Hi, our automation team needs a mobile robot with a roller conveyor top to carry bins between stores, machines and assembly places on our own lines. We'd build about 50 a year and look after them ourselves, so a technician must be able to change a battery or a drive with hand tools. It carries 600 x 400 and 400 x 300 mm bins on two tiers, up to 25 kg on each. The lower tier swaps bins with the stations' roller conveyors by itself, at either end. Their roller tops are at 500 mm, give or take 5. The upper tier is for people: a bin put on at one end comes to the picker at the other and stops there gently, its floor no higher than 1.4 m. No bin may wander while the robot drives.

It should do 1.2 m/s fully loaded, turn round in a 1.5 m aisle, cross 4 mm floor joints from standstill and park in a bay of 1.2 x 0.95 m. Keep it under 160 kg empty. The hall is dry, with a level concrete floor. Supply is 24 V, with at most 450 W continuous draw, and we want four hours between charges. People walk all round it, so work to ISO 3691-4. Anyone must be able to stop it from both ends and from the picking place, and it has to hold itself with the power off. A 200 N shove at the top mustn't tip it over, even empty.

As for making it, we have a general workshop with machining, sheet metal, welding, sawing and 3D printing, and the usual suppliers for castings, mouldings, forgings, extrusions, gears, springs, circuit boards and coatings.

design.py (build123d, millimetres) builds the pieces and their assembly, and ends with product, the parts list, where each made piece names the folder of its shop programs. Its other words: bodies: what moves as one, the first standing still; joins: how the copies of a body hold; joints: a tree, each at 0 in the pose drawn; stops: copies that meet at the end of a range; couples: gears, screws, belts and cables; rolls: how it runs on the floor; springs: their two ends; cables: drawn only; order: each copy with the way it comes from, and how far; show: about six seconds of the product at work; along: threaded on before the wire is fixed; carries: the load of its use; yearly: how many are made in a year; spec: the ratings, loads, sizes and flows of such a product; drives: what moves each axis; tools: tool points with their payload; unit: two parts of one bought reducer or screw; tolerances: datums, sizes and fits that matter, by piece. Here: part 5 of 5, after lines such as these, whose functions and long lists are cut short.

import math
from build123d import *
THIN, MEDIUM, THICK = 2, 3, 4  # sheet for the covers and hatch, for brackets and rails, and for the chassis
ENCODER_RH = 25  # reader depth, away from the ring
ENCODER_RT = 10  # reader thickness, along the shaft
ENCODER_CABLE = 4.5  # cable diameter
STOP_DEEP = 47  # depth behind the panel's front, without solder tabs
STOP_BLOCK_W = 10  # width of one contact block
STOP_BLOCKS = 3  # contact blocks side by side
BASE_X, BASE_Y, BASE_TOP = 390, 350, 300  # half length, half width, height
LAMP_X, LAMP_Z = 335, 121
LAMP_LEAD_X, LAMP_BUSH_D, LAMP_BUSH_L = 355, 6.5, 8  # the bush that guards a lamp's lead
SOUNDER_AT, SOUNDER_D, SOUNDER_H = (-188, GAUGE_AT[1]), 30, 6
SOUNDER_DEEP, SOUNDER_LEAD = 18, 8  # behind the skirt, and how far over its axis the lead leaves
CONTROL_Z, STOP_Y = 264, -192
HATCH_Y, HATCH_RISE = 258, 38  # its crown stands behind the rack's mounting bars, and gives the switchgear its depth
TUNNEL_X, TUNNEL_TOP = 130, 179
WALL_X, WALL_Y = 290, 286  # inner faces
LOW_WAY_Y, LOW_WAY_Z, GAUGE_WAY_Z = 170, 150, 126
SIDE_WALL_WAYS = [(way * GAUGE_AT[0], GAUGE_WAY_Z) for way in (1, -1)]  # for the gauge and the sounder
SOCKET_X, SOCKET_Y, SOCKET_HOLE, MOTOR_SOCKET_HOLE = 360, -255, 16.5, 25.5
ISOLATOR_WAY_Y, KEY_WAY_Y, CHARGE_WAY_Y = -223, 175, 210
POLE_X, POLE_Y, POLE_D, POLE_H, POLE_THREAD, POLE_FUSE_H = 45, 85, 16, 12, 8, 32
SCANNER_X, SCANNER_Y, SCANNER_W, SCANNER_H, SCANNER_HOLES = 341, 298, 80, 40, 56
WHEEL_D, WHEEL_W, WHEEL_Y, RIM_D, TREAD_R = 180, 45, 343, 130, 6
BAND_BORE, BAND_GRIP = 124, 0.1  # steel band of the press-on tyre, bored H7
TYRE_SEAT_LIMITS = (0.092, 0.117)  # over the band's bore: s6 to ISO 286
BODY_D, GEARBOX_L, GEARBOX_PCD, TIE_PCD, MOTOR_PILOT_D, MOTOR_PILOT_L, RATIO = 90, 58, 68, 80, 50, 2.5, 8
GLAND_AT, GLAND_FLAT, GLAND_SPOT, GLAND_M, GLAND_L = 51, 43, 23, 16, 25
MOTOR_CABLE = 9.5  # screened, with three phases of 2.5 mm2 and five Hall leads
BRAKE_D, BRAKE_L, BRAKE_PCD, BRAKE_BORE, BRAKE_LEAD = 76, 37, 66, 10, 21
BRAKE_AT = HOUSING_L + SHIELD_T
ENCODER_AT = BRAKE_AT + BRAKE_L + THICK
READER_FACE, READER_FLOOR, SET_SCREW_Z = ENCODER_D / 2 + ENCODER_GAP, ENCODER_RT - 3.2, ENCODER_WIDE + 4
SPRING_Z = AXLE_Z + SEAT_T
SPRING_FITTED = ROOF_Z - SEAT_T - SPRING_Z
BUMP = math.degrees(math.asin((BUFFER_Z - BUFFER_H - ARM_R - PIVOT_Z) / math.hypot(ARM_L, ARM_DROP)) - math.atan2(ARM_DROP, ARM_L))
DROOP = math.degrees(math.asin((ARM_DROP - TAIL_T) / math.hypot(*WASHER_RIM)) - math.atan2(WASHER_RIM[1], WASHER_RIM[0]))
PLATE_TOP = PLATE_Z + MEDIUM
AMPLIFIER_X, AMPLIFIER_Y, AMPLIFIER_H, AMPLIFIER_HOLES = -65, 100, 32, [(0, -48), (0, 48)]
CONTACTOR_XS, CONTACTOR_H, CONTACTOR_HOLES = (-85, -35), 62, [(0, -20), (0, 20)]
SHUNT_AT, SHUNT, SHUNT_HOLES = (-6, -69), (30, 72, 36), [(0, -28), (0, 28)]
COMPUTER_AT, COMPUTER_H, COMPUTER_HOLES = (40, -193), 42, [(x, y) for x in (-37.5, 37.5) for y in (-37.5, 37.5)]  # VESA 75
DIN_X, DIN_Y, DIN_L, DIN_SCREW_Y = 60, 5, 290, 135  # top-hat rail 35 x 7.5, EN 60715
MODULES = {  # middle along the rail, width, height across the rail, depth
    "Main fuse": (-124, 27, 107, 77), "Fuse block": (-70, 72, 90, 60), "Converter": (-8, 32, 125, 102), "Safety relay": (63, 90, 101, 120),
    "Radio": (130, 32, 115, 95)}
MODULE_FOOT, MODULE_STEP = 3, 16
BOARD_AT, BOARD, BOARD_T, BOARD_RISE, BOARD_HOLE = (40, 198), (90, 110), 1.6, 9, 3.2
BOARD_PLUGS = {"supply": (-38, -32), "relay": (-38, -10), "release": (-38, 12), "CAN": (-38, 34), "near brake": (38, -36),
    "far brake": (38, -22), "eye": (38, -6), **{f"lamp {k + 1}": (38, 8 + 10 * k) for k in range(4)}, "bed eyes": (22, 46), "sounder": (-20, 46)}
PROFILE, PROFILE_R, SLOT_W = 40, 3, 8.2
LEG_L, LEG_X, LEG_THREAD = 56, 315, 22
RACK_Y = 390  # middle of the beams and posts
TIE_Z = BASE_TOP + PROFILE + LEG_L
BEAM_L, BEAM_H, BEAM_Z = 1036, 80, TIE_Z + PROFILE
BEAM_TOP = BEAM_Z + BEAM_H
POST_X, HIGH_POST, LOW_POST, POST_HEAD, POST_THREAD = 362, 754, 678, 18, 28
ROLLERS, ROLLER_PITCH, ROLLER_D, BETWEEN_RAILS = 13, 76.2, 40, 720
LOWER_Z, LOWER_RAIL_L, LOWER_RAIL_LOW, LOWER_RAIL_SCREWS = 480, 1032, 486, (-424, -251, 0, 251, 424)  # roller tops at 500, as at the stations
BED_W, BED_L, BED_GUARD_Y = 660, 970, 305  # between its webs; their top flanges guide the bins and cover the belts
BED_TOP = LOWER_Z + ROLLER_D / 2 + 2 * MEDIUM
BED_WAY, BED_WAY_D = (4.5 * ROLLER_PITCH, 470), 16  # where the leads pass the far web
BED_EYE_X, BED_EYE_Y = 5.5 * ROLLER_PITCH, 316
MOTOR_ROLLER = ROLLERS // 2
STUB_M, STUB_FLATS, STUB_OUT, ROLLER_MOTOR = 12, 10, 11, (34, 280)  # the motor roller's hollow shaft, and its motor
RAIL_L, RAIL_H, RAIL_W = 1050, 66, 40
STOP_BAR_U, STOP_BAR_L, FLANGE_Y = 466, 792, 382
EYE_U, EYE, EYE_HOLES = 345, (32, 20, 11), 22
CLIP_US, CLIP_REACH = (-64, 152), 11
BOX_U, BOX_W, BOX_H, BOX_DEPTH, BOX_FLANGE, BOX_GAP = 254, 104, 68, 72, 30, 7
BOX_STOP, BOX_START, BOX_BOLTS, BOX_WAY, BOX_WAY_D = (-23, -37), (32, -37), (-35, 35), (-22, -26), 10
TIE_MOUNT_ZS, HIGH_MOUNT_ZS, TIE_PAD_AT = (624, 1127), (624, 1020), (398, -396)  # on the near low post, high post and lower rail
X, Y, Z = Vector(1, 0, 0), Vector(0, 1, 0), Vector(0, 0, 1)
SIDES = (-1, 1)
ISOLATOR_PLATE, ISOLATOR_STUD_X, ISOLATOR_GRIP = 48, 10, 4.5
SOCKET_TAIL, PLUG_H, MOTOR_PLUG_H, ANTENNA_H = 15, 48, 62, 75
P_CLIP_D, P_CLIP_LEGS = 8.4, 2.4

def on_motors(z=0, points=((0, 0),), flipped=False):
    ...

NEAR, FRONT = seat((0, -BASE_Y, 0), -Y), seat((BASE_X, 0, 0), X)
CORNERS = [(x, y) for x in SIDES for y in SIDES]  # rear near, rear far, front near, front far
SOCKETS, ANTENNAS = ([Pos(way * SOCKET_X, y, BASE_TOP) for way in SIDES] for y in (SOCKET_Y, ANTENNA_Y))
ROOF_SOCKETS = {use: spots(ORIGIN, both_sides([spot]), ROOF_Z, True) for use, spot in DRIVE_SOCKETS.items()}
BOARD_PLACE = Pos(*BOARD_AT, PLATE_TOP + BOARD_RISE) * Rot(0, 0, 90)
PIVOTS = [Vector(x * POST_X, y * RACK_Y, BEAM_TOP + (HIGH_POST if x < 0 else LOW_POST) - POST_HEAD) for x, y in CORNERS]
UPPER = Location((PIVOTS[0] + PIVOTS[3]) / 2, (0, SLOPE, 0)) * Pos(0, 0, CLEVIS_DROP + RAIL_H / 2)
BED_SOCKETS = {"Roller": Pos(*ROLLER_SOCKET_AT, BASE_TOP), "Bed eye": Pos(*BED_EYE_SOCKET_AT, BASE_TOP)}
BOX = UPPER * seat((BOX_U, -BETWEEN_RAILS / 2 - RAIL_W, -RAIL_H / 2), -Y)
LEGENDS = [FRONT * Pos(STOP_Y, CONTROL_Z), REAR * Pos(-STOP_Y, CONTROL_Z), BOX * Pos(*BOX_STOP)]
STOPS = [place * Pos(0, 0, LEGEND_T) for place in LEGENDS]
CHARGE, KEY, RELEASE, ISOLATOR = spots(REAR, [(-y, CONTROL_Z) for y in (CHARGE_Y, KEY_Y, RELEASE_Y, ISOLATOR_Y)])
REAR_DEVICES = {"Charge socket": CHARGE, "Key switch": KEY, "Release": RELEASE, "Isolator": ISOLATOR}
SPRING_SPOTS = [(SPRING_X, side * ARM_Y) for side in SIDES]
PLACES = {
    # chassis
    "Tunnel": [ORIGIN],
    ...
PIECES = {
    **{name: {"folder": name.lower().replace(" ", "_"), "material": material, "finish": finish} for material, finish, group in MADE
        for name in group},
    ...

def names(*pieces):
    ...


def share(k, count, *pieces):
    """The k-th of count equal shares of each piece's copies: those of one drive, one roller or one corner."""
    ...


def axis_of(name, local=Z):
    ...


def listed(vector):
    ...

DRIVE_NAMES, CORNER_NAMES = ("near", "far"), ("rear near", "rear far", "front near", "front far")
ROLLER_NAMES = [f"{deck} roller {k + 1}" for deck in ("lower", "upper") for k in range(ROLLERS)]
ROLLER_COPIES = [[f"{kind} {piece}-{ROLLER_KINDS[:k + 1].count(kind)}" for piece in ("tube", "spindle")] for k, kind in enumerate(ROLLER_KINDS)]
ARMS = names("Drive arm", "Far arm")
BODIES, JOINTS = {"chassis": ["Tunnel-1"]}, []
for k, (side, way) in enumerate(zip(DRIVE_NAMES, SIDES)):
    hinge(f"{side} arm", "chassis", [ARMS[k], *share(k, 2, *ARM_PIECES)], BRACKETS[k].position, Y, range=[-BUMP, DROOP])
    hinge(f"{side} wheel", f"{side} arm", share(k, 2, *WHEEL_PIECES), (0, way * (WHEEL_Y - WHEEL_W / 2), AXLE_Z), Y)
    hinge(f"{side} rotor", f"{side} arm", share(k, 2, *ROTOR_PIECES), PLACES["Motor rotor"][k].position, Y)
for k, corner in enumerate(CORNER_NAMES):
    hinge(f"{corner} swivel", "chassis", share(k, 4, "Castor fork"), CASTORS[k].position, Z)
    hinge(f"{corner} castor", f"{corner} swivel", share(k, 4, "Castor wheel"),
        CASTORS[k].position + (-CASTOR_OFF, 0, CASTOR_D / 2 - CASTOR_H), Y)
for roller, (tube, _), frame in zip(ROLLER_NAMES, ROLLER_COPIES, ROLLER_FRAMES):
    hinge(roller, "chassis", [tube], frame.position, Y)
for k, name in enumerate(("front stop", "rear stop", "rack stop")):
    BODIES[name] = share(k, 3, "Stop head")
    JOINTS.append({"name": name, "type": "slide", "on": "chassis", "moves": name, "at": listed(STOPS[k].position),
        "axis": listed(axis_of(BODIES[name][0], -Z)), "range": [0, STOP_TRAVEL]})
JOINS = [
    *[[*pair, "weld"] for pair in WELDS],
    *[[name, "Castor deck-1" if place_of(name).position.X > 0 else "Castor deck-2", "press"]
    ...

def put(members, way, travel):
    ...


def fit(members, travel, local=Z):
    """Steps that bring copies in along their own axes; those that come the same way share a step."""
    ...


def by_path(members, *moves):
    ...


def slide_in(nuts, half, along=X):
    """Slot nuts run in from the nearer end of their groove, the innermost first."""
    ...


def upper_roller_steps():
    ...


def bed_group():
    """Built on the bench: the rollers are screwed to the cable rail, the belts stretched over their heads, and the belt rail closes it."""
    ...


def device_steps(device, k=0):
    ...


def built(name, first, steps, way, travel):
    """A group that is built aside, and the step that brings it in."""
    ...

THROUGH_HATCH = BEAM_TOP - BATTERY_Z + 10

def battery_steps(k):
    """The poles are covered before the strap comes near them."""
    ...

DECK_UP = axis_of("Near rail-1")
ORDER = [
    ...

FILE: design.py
    *built("frame", ["@tie 1"], [
        put(["@near beam"], Z, 20), put(["@far beam"], Z, 20), put(["@tie 2"], -Z, 20), *fit(names("Beam screw"), 50),
        put(names("Leg"), -Z, 20), *fit(share(1, 2, "Leg screw"), 60), put(share(1, 2, "Leg gusset nut"), -Z, LEG_L),
        put(["@bar 1"], -Z, 20), put(["@bar 2"], -Z, 20), *fit(share(0, 2, "Leg screw"), 60),
    ], Z, 60),
    *fit(names("Bar bolt"), 60), *fit(names("Bar nut"), 15), *fit(names("Leg gusset"), 20, X), *fit(names("Leg gusset screw"), 20),
    # batteries and electronics go in by the hatch, the way by which they are changed
    *battery_steps(0), *battery_steps(1), *fit(names("Strap screw"), 20),
    *built("electronics", ["Electronics plate-1"], [
        *fit(names("DIN nut"), 5), put(names("Board standoff"), -Z, 15), put(["DIN rail-1"], Z, 10), *fit(names("DIN screw"), 12),
        put(names(*MODULES, "Servo amplifier", "Contactor", "Shunt regulator", "Computer"), Z, 130), *fit(names("Unit screw"), 14),
        put(["Control board-1"], Z, 60), *fit(names("Board screw"), 12),
    ], Z, THROUGH_HATCH),
    *fit(names("Plate screw"), 14), put(["Hatch-1"], Z, THROUGH_HATCH), *fit(names("Hatch screw"), 14),
    # covers
    *built("near skirt", ["Near skirt-1"], [
        *fit([*names("Battery gauge", "Reflector", "Sounder"), *share(0, 2, "Marker lamp")], 25), *fit(names("Sounder nut"), 20, -Z),
    ], -Y, 70),
    *built("far skirt", ["Far skirt-1"], fit(share(1, 2, "Marker lamp"), 10), Y, 70),
    *fit(names("End skirt"), 100), *fit(names("Side cover"), 70),
    *built("front cover", ["Front cover-1"], device_steps("Stop", 0), X, 100),
    *built("rear cover", ["Rear cover-1"], [
        *device_steps("Stop", 1), *[step for device in REAR_DEVICES for step in device_steps(device)],
    ], -X, 100),
    *fit(names("Cover screw"), 14),
    # posts and lower rails
    put(names("High post", "Low post"), Z, 20), *fit(names("Post screw"), 105),
    put(names("Gusset nut")[:4], Z, HIGH_POST), *[put([name], Z, HIGH_POST) for name in names("Tie mount")],
    put(names("Gusset")[:4], Z, 20), *fit(names("Foot screw"), 20), *fit(names("Gusset screw")[:4], 20),
    put(names("Lower rail"), Z, HIGH_POST + 70), *fit(names("Rail screw"), 16), *fit(names("Tie pad"), 10),
    # upper deck with its stop bar
    *built("upper deck", ["@near rail-1"], [
        *upper_roller_steps(), put(names("Clevis", "Deck tie"), -DECK_UP, 10), *fit(names("Clevis screw", "Deck tie screw"), 16),
    ], Z, 60),
    *fit(names("Pivot washer"), 5), *fit(names("Pivot bolt"), 65), *fit(names("Pivot nut"), 18),
    *built("stop bar", ["Stop bar-1"], [
        *slide_in(names("Gusset nut")[4:], STOP_BAR_L / 2, Y), *fit(names("Stop bar cap"), 15),
        *fit(names("Gusset")[4:], 10, X), *fit(names("Gusset screw")[4:], 20),
    ], DECK_UP, 20),
    *fit(names("Stop bar bolt"), 25), *fit(names("Stop bar nut"), 15),
    # the rack's electrics
    *fit(["Photo-eye-1"], 10), *fit(names("Eye screw"), 20), *fit(names("P-clip"), 10), *fit(names("Clip screw"), 12),
    put(["Button panel-1"], -DECK_UP, 10), *fit(names("Box bolt"), 12), *device_steps("Stop", 2), *device_steps("Start"),
    *built("button cover", ["Button cover-1"], fit(["Box grommet-1"], 10), Y, 55), *fit(names("Box screw"), 12),
    *[by_path([plug], 15 * Z, 200 * end * X) for plug, end in zip(names("Rack plug"), SIDES)],
    # the roller bed goes in last, between the posts and under the upper deck, the way by which it comes out
    bed_group(), by_path(["@roller bed"], 100 * Z, (BED_L + 100) * X), *fit(names("Bed screw"), 100),
    by_path(names("Roller plug", "Bed eye plug"), 15 * Z, 200 * X),
]


# ================================================================ cables
BEND = 3.4  # radius of a bend, in cable diameters
ENCODER_BEND = 50  # the least radius of the encoder's cable, where it flexes
LOOP = 55  # reach of a service loop: it lets a cover come 100 mm off, and its plugs and terminals be undone
RED, DARK, GREY, ORANGE, GREEN = "red rubber", "black rubber", "grey rubber", "orange rubber", "green rubber"


def cable(d, finish, *corners, leaves="chassis", radii=()):
    """A cable along the corners, bent round each of them; it starts on the body that it leaves."""
    corners = [Vector(corner) for corner in corners]
    ways = [(b - a).normalized() for a, b in zip(corners, corners[1:])]
    points = [(corners[0], ways[0])]
    for corner, before, after, radius in zip(corners[1:], ways, ways[1:], radii or [BEND * d] * len(corners)):
        reach = radius * math.tan(math.radians(before.get_angle(after)) / 2)
        points += [(corner - reach * before, before), (corner + reach * after, after)] if reach > 0.1 else [(corner, after)]
    points.append((corners[-1], ways[-1]))
    return {"d": d, "finish": finish,
        "through": [[leaves if k < 2 else "chassis", listed(at), listed(way)] for k, (at, way) in enumerate(points)]}


def above(point, z):
    return Vector(point.X, point.Y, z)


def down_to(terminal, z):
    return [above(terminal, z), terminal]


def link(d, finish, start, end, z):
    """Up from one terminal, across at the height z, and down onto the other."""
    return cable(d, finish, start, above(start, z), *down_to(end, z))


def on(place, *points):
    return [(place * Pos(point)).position for point in points]


def terminal(module, shoulder, y=0):
    middle, _, height, depth = MODULES[module]
    return Vector(DIN_X + shoulder * (height - MODULE_STEP) / 2, middle + y, PLATE_TOP + MODULE_FOOT + depth - MODULE_STEP)


def amplifier(side, y, signal=False):
    return Vector(AMPLIFIER_X + (23 if signal else -23), side * (AMPLIFIER_Y + y), PLATE_TOP + AMPLIFIER_H)


def stud(k, way):
    return Vector(CONTACTOR_XS[k] + 13 * way, 0, PLATE_TOP + CONTACTOR_H)


def coil(k):
    return Vector(CONTACTOR_XS[k] + 16, 22, PLATE_TOP + 10)


def shunt(y):
    return Vector(SHUNT_AT[0], SHUNT_AT[1] + y, PLATE_TOP + SHUNT[2])


def computer(x, y):
    return Vector(COMPUTER_AT[0] + x, COMPUTER_AT[1] + y, PLATE_TOP + COMPUTER_H)


def board(plug):
    return on(BOARD_PLACE, (*BOARD_PLUGS[plug], BOARD_T))[0]


def plus_pole(k):
    return on(PLACES["Pole fuse"][k], (0, 0, POLE_FUSE_H))[0]


def minus_pole(k):
    return on(PLACES["Pole boot"][k], (0, 0, POLE_H))[0]


def drive_cables(k):
    """They leave the arm toward its pivot, cross the bay to take up its swing, and end in keyed plugs under the roof."""
    side, arm, motor = SIDES[k], f"{DRIVE_NAMES[k]} arm", on_motors()[k]

    def lead(use, d, finish, radius, at, low, dips=False, radii=()):
        plug = on(ROOF_SOCKETS[use][k], (0, 0, MOTOR_PLUG_H if use == "Motor" else PLUG_H))[0]
        start, turn = on(motor, (radius, 0, at), (-plug.X, 0, at))
        dip = [above(turn + side * 25 * Y, low)] * dips  # under the gland
        return cable(d, finish, start, turn, *dip, *down_to(plug, low), leaves=arm, radii=radii)

    def tail(use):
        return on(ROOF_SOCKETS[use][k], (0, 0, -SOCKET_TAIL))[0]

    monitor = terminal("Safety relay", -1, 32 * side), terminal("Safety relay", -1, 40 * side)
    return [lead("Motor", MOTOR_CABLE, ORANGE, GLAND_FLAT - 8, GLAND_AT, 74),
            lead("Brake", 4, DARK, BRAKE_D / 2, BRAKE_AT + BRAKE_LEAD, 66, dips=True),
            lead("Encoder", ENCODER_CABLE, GREEN, READER_FACE + ENCODER_RH + 4, ENCODER_AT + ENCODER_RT / 2, 64, radii=[ENCODER_BEND] * 2),
            link(MOTOR_CABLE, ORANGE, tail("Motor"), amplifier(side, 44), 260), link(4, DARK, tail("Brake"), board(f"{DRIVE_NAMES[k]} brake"), 328),
            link(ENCODER_CABLE, GREEN, tail("Encoder"), monitor[0], 322), link(6, GREEN, monitor[1], amplifier(side, 44, signal=True), 322)]


INSIDE_X = WALL_X - 40  # where cables turn behind an end wall
LANE_END = TUNNEL_X  # they keep beside a battery as far as this, and only then cross to their terminals


def past_battery(riser, goal, z):
    """Up from a point behind a wall, along the lane beside the battery, and over to a terminal."""
    return [above(riser, z), Vector(math.copysign(LANE_END, riser.X), riser.Y, z), *down_to(goal, z)]


def scanner_cables(end):
    def lead(d, finish, offset, goal, z):
        x, y, level = end * (SCANNER_X + 2 * offset), end * (LOW_WAY_Y - offset), LOW_WAY_Z + 2.5
        riser = Vector(end * INSIDE_X, y, level)
        return cable(d, finish, (x, end * (SCANNER_Y - SCANNER_W / 2), level), (x, y, level), riser, *past_battery(riser, goal, z))

    return [lead(6.5, DARK, -3.5, terminal("Safety relay", end, 20), 324), lead(5, GREEN, 3.5, terminal("Radio", end, 10), 331)]


def lamp_lead(k):
    """It runs past its grommet and back, so that the skirt comes off."""
    end, side = CORNERS[k]
    x, y, level, riser = end * LAMP_LEAD_X, side * LOW_WAY_Y, LOW_WAY_Z - 5, end * (INSIDE_X + 15)
    back, turn = x - end * 35, y - side * LOOP
    return cable(4, GREY, (x, side * (BASE_Y - LAMP_BUSH_L), LAMP_Z), (x, turn, LAMP_Z), (back, turn, LAMP_Z + 10), (back, y, level),
        (riser, y, level), *past_battery(Vector(riser, y), board(f"lamp {k + 1}"), 326))


def looped(d, finish, start, grommet, inward, along, goal, z):
    """From the back of a device on a cover, round a service loop beyond its grommet, through the wall, and on to its terminal."""
    half = inward * (grommet - start).dot(inward) / 2
    first, last, inside = start + half, grommet - half, grommet + 44 * inward
    spread, ramp = (BEND * d + 0.5) * Z, 8 * d * along
    far = last + (14 * d + max(0, (first - last).dot(along))) * along
    loop = [above(first, last.Z) + ramp - spread, far - spread, far + spread, last + ramp + spread]
    return cable(d, finish, start, first, *loop, last, inside, *past_battery(inside, goal, z))


def through_wall(d, finish, place, way_y, goal, z, aside=0):
    start = on(place, (aside, 0, -STOP_DEEP))[0]
    end, shift = math.copysign(1, start.X), start.Y - place.position.Y
    grommet = Vector(end * (WALL_X + THICK), way_y + 0.4 * shift, start.Z)
    return looped(d, finish, start, grommet, -end * X, math.copysign(1, way_y) * Y, goal, z)


def deck_tail(d, finish, place, goal, z, aside=0):
    """From under a socket or an antenna on the top deck, through the end wall, and in under the hatch."""
    start = place.position - SOCKET_TAIL * Z + aside * Y
    inside = Vector(math.copysign(INSIDE_X, start.X), start.Y, CONTROL_Z)
    lane = math.copysign(min(abs(start.Y), HATCH_Y - 30), start.Y)
    return cable(d, finish, start, above(start, CONTROL_Z), inside, *past_battery(Vector(inside.X, lane), goal, z))


ROLLER_CABLE = 4.5
TROUGH_Y = BED_W / 2 + STUB_OUT + BEND * ROLLER_CABLE  # the bed's leads run outside its far web


def bed_lead(d, start, use, aside, rise):
    """Along the far web, through its grommet, and down to a plug that comes out with the bed."""
    x, z, plug = BED_WAY[0] + aside, BED_WAY[1] + rise, on(BED_SOCKETS[use], (0, 0, PLUG_H))[0]
    return cable(d, DARK, *start, (x, TROUGH_Y, z), (x, BED_GUARD_Y - 15, z), *down_to(plug + 0.5 * aside * X, BEAM_Z - 20))


def bed_eye_lead(end):
    x, z = end * (BED_EYE_X - EYE[0] / 2), BED_TOP + EYE[2] / 2
    turn = x - end * 16
    start = [(x, BED_EYE_Y, z), (turn, BED_EYE_Y, z), (turn, TROUGH_Y - 3, z), (turn, TROUGH_Y - 3, BED_WAY[1] - 3)]
    return bed_lead(4, start, "Bed eye", 2.5 * end, -3)


def down_to_plug(end):
    """Through the gap between the near beam and its rail, and under the rollers."""
    gap = -(RACK_Y - PROFILE / 2 + BETWEEN_RAILS / 2 + MEDIUM) / 2
    x = end * POST_X
    return [(x, gap, BEAM_TOP + 25), (x, gap, TIE_Z + 14), *down_to(Vector(end * SOCKET_X, SOCKET_Y, BASE_TOP + PLUG_H), TIE_Z + 14)]


CLIP_Y, CLIP_Z = -FLANGE_Y - CLIP_REACH, -(RAIL_H + P_CLIP_D) / 2
POST_BACK = PROFILE / 2 - RACK_Y
BUTTON_CABLE = [
    *on(BOX, (BOX_STOP[0] - STOP_BLOCKS * STOP_BLOCK_W / 2, *BOX_WAY), (-BOX_W / 2 - 14, *BOX_WAY)),
    *on(UPPER, *[(u + past, CLIP_Y, CLIP_Z - sag) for u in CLIP_US[::-1] for past, sag in ((15, 0), (-15, 0), (-100, 4))],
        (24 - POST_X, POST_BACK + 16, CLIP_Z - 6)),
    (14 - POST_X, POST_BACK + 10, PIVOTS[0].Z - 40), (-POST_X, POST_BACK + 5, PIVOTS[0].Z - 80),
    (-POST_X, POST_BACK - 6, PIVOTS[0].Z - 130),
    (-POST_X, POST_BACK - 6, BEAM_TOP + 70), *down_to_plug(-1),
]
EYE_Z, BESIDE_POST = (RAIL_H + EYE[2]) / 2, POST_X + PROFILE / 2 + 4
EYE_CABLE = [*on(UPPER, (EYE_U + EYE[0] / 2, -FLANGE_Y, EYE_Z), (EYE_U + 35, -FLANGE_Y, EYE_Z), (EYE_U + 35, -RACK_Y - 26, EYE_Z),
    (EYE_U + 35, -RACK_Y - 26, -RAIL_H - 30)),
             (BESIDE_POST, -RACK_Y - 18, TIE_MOUNT_ZS[1] - 20), (BESIDE_POST + 10, -RACK_Y - 16, 860),
             (BESIDE_POST, -RACK_Y - 12, TIE_MOUNT_ZS[0]), (BESIDE_POST, -RACK_Y + 26, BEAM_TOP + 65), *down_to_plug(1)]
GAUGE_WAY, SOUNDER_WAY = (Vector(x, -WALL_Y - THICK, z) for x, z in SIDE_WALL_WAYS)
GAUGE_BACK = Vector(GAUGE_WAY.X, 18 - BASE_Y, GAUGE_WAY_Z)
SOUNDER_BACK = on(NEAR, (SOUNDER_AT[0], SOUNDER_AT[1] + SOUNDER_LEAD, -SOUNDER_DEEP))[0]

CABLES = [
    # battery, isolator and drive bus
    link(7, DARK, minus_pole(1), plus_pole(0), 330), link(7, RED, plus_pole(1), terminal("Main fuse", 1), 308),
    link(7, DARK, minus_pole(0), terminal("Fuse block", -1, -30), 296),
    through_wall(7, RED, ISOLATOR, ISOLATOR_WAY_Y, terminal("Main fuse", -1), 314, ISOLATOR_STUD_X),
    through_wall(7, RED, ISOLATOR, ISOLATOR_WAY_Y, stud(0, 1), 314, -ISOLATOR_STUD_X), link(7, RED, stud(0, -1), stud(1, 1), 280),
    *[link(5, RED, stud(1, -1), amplifier(side, -30), 274) for side in SIDES],
    *[link(5, DARK, terminal("Fuse block", -1, 4 * side - 18), amplifier(side, -18), 286) for side in SIDES],
    link(4, RED, stud(1, -1), shunt(22), 274), link(4, DARK, terminal("Fuse block", -1, -22), shunt(-22), 262),
    link(5, RED, stud(0, 1), terminal("Fuse block", -1, -6), 292),
    through_wall(7, DARK, CHARGE, CHARGE_WAY_Y, terminal("Fuse block", -1, 4), 314),
    # logic
    link(4, GREY, terminal("Fuse block", 1, 10), terminal("Converter", 1, -10), 300),
    through_wall(4, GREY, KEY, KEY_WAY_Y, terminal("Converter", -1, -12), 308, -STOP_BLOCK_W),
    *[link(4, GREY, terminal("Converter", shoulder, y), goal, z) for shoulder, y, goal, z in (
        (1, -3, computer(52, 40), 304), (1, 4, terminal("Safety relay", 1, -24), 320), (1, 11, terminal("Radio", 1, -10), 326),
        (-1, 10, board("supply"), 326))],
    link(5, GREEN, terminal("Radio", 1, 3), computer(40, 43), 331),
    *[deck_tail(4, DARK, place, terminal("Radio", end, -4), 320) for end, place in zip(SIDES, ANTENNAS)],
    link(4, GREY, board("CAN"), amplifier(1, -20, signal=True), 250), link(4, GREY, amplifier(1, -32, True), amplifier(-1, -32, True), 268),
    link(4, GREY, amplifier(-1, -20, signal=True), computer(-52, 40), 252),
    *[lamp_lead(k) for k in range(4)], deck_tail(6, GREY, SOCKETS[1], board("eye"), 330),
    looped(4, GREY, GAUGE_BACK, GAUGE_WAY, Y, X, terminal("Fuse block", 1, -20), 290),
    looped(4, GREY, SOUNDER_BACK, SOUNDER_WAY, Y, -X, board("sounder"), 284),
    # drives and safety
    *drive_cables(0), *drive_cables(1), *scanner_cables(1), *scanner_cables(-1),
    *[through_wall(5, GREY, STOPS[k], STOP_Y, terminal("Safety relay", end, -8), 326, -STOP_BLOCK_W / 2) for k, end in enumerate((1, -1))],
    deck_tail(6, GREY, SOCKETS[0], terminal("Safety relay", -1, -16), 328, -2),
    *[link(5, GREY, terminal("Safety relay", -1, 6 * k), coil(k), 320) for k in range(2)],
    *[link(4, GREY, terminal("Safety relay", -1, 26 * side), amplifier(side, 28, signal=True), 322) for side in SIDES],
    link(5, GREY, terminal("Safety relay", 1, 36), board("relay"), 320),
    link(4, GREY, terminal("Fuse block", 1, 28), terminal("Safety relay", 1, -36), 320),
    # brake release: the fuse block's terminals chain the key, the three stop buttons and the release button in series
    through_wall(4, ORANGE, KEY, KEY_WAY_Y, terminal("Fuse block", -1, 9), 302, STOP_BLOCK_W),
    *[through_wall(4, ORANGE, STOPS[k], STOP_Y, terminal("Fuse block", end, 18), 318, STOP_BLOCK_W) for k, end in enumerate((1, -1))],
    deck_tail(4, ORANGE, SOCKETS[0], terminal("Fuse block", -1, 27), 322, 3),
    through_wall(5, ORANGE, RELEASE, KEY_WAY_Y, terminal("Fuse block", -1, 14), 304),
    link(4, ORANGE, terminal("Fuse block", -1, 22), board("release"), 331),
    # roller bed
    link(4, RED, stud(1, -1), terminal("Fuse block", -1, 32), 304), link(4, GREY, amplifier(-1, -8, True), terminal("Fuse block", -1, -1), 264),
    deck_tail(5, DARK, BED_SOCKETS["Roller"], terminal("Fuse block", 1, 0), 326), deck_tail(4, GREY, BED_SOCKETS["Bed eye"], board("bed eyes"), 300),
    bed_lead(ROLLER_CABLE, [(0, BED_W / 2 + STUB_OUT, LOWER_Z), (0, TROUGH_Y, LOWER_Z)], "Roller", 0, 2), *[bed_eye_lead(end) for end in SIDES],
    # rack
    cable(6, DARK, *BUTTON_CABLE), cable(4, DARK, *EYE_CABLE),
    cable(4, GREY, *on(BOX, (BOX_STOP[0] + STOP_BLOCKS * STOP_BLOCK_W / 2, *BOX_WAY), (BOX_START[0] - STOP_BLOCK_W, *BOX_WAY))),
]

# The short knock of a full bin on the stop bar, a shove against a post, and a palm on the rack's stop button.
LOADS = [{"on": "Stop bar-1", "newtons": 1500, "way": listed(axis_of("Near rail-1", X))},
    {"on": "High post-1", "newtons": 200, "way": [0, 1, 0]},
         {"on": "Button panel-1", "newtons": 200, "way": [0, 1, 0], "at": listed(LEGENDS[2].position)}]

# Each belt passes the drive on from the roller that lies nearer to the motor roller.
BELT_COUPLES = [{"follows": ROLLER_NAMES[k], "drive": ROLLER_NAMES[k - way], "between": [ROLLER_COPIES[k][0], ROLLER_COPIES[k - way][0]],
    "belt": names("Roller belt")[min(k, k - way)]} for way in SIDES for step in range(MOTOR_ROLLER) for k in [MOTOR_ROLLER + way * (step + 1)]]

product = {
    "name": "Mobile robot with two roller decks",
    "yearly": 50,
    "pieces": PIECES,
    "bodies": BODIES,
    "joints": JOINTS,
    "joins": JOINS,
    "tolerances": {"Wheel centre": {"features": [{"at": [(BAND_BORE + BAND_GRIP) / 2, 0, WHEEL_W / 2],
        "size": [round(limit - BAND_GRIP, 3) for limit in TYRE_SEAT_LIMITS]}]}},
    "stops": [{"joint": f"{side} arm", "at": angle, "between": [ARMS[k], *share(k, 2, stop)]} for k, side in enumerate(DRIVE_NAMES)
        for angle, stop in ((-BUMP, "Buffer"), (DROOP, "Droop washer"))],
    "couples": [{"follows": f"{side} rotor", "drive": f"{side} wheel", "ratio": RATIO,
        "between": share(k, 2, "Gearbox sun", "Gearbox carrier"), "unit": True} for k, side in enumerate(DRIVE_NAMES)] + BELT_COUPLES,
    "springs": [{"copy": f"Spring-{k + 1}", "from": [f"{side} arm", [*SPRING_SPOTS[k], SPRING_Z]],
        "to": ["chassis", [*SPRING_SPOTS[k], SPRING_Z + SPRING_FITTED]]} for k, side in enumerate(DRIVE_NAMES)],
    # 1.25 N m rated and 3.5 N m peak at the motor, 8:1 at 95 %. At cruising torque 24 V give 1200 rpm, which is 1.4 m/s.
    # The amplifiers ramp at 0.5 m/s2, which with the rolling resistance asks 5.8 N m of a wheel; the peak is for sills, where it spins at 20 N m.
    # The motor roller moves a 25 kg bin on or off at 0.3 m/s, which with the belts' drag asks 0.8 N m.
    "drives": [{"joint": f"{side} wheel", "by": share(k, 2, "Motor stack", "Motor rotor"), "rated": 9.5, "peak": 26, "speed": 900,
        "brake": True} for k, side in enumerate(DRIVE_NAMES)]
        + [{"joint": ROLLER_NAMES[MOTOR_ROLLER], "by": ROLLER_COPIES[MOTOR_ROLLER][::-1], "rated": 1.5, "peak": 3, "speed": 860, "brake": True}],
    "rolls": {"along": [1, 0, 0],
        "wheels": [*[[f"{side} wheel", f"Tread-{k + 1}"] for k, side in enumerate(DRIVE_NAMES)],
        *[[f"{corner} castor", f"Castor wheel-{k + 1}"] for k, corner in enumerate(CORNER_NAMES)]]},
    # A bin stands on the middle roller of each deck, whose spindle takes its weight to the rails.
    "tools": [{"on": spindle, "at": listed((deck * Pos(0, 0, ROLLER_D / 2)).position), "payload_kg": 25}
        for (_, spindle), deck in zip(ROLLER_COPIES[ROLLERS // 2::ROLLERS], (Pos(0, 0, LOWER_Z), UPPER))],
    "carries": [{"on": [tube for tube, _ in ROLLER_COPIES[first + 4:first + 9]], "newtons": 250} for first in (0, ROLLERS)],

    # Supply rails
    #   Battery, 24 V: two 12 V blocks in series, each with an 80 A fuse on its plus pole; by 16 mm2 through the 50 A main fuse to the
    #     lockable isolator on the rear cover, which cuts every rail below. The return lands on the fuse block.
    #   Drive bus, 24 V, 17 A rated and 46 A peak: from the isolator through both contactors in series, then by 6 mm2 to each amplifier,
    #     and through a 4 A fuse to the motor roller (1.5 A, 3 A peak), which runs only while the robot stands. If a contactor, the isolator
    #     or a fuse opens while the motors brake, the shunt regulator holds the bus to 28.5 V; its two leads are of 2.5 mm2.
    #   Logic, 24 V, 5 A: the converter, fused and turned on by the key, feeds computer, radio, safety controller, scanners and board,
    #     and through the board's CAN plug the amplifiers' logic, so that they keep count during a stop.
    #   5 V, 0.5 A: the control board's own regulator.
    #   Brake release, 24 V, 0.9 A: from the isolator through its own 2 A fuse, past converter and microcontroller.
    #   Charge, 29 V, 15 A (0.27 C): from the 30 A socket through its 25 A fuse to the isolator.
    # Drivers, inputs and their cables
    #   Each motor: its amplifier (15 A, 30 A peak), by the orange cable with three phases of 2.5 mm2 and the Hall leads, and an M23 plug.
    #   Each encoder: by the green cable and an M12 plug to the safety controller's speed monitor. A second green cable takes it on to
    #     the amplifier, and brings back the Hall signals as the monitor's second channel.
    #   Both brakes: by the black cables and M12 plugs to the board. Two contacts of the safety controller cut both their poles; the
    #     board's transistor is in series, and a suppressor across each coil lets it drop at once.
    #   Brake release: a flush button that works only while it is held. By the orange leads its feed runs through the key's second
    #     contact and the third contact of each of the three stop buttons, all in series; its two NO contacts then feed both poles of the
    #     brakes. Letting go, turning the key off or pressing any stop button drops them. Its NC contact goes to the safety controller.
    #   Motor roller: its own driver, by the black lead and an M12 plug, which bring the drive bus and a CAN stub from the fuse block's
    #     terminals. Its brake drops when it stands, and when a stop opens the contactors.
    #   Safety controller, 15 of 20 inputs: three stop buttons and two scanners with two channels each, start button, release, charge
    #     pilot, and a mirror contact in each contactor's coil cable. The release and a plugged-in charger keep the contactors open.
    #   Its 8 outputs: two contactors, a grey lead to each amplifier's quick-stop input, and two pairs in the scanners' black cables that
    #     choose their fields by speed and direction: 1.4 m ahead at 1.4 m/s, 0.4 m at 0.5 m/s, and none beyond the deck at 0.1 m/s, for
    #     docking. It stops the robot above 0.5 m/s in reverse, where free rollers would let a bin run 0.06 m up the slope at most.
    #   A stop by scanner or button is of category 1 (SS1): the quick-stop inputs open, and the motors brake at 1 m/s2. Contactors and
    #     brakes drop at standstill, after 1.5 s at the latest, or as soon as a wheel lags the ramp by 0.1 s.
    #   Scanners' data: Ethernet to the radio's switch, and on to the computer. CAN runs from it through both amplifiers to the board.
    #   Radio: a coaxial lead to each antenna. Marker lamps and sounder: a transistor of the board each. Gauge: the fuse block.
    # Cores are drawn as one cable to their main terminal; ducts, ties and the plugs on the board and on bought units are left out
    "cables": CABLES,
    "order": ORDER,
    "show": [{"move": {"roll": 500}, "seconds": 2}, {"move": {name: 1080 for name in ROLLER_NAMES[ROLLERS:]}, "seconds": 1.5},
             {"move": {ROLLER_NAMES[MOTOR_ROLLER]: -1080}, "seconds": 1.5}, {"move": {"roll": 0}, "seconds": 2}],
    "spec": {"grams": 130000, "size": [1055, 860, 1365], "volts": 24, "watts": 450, "loads": LOADS},
}
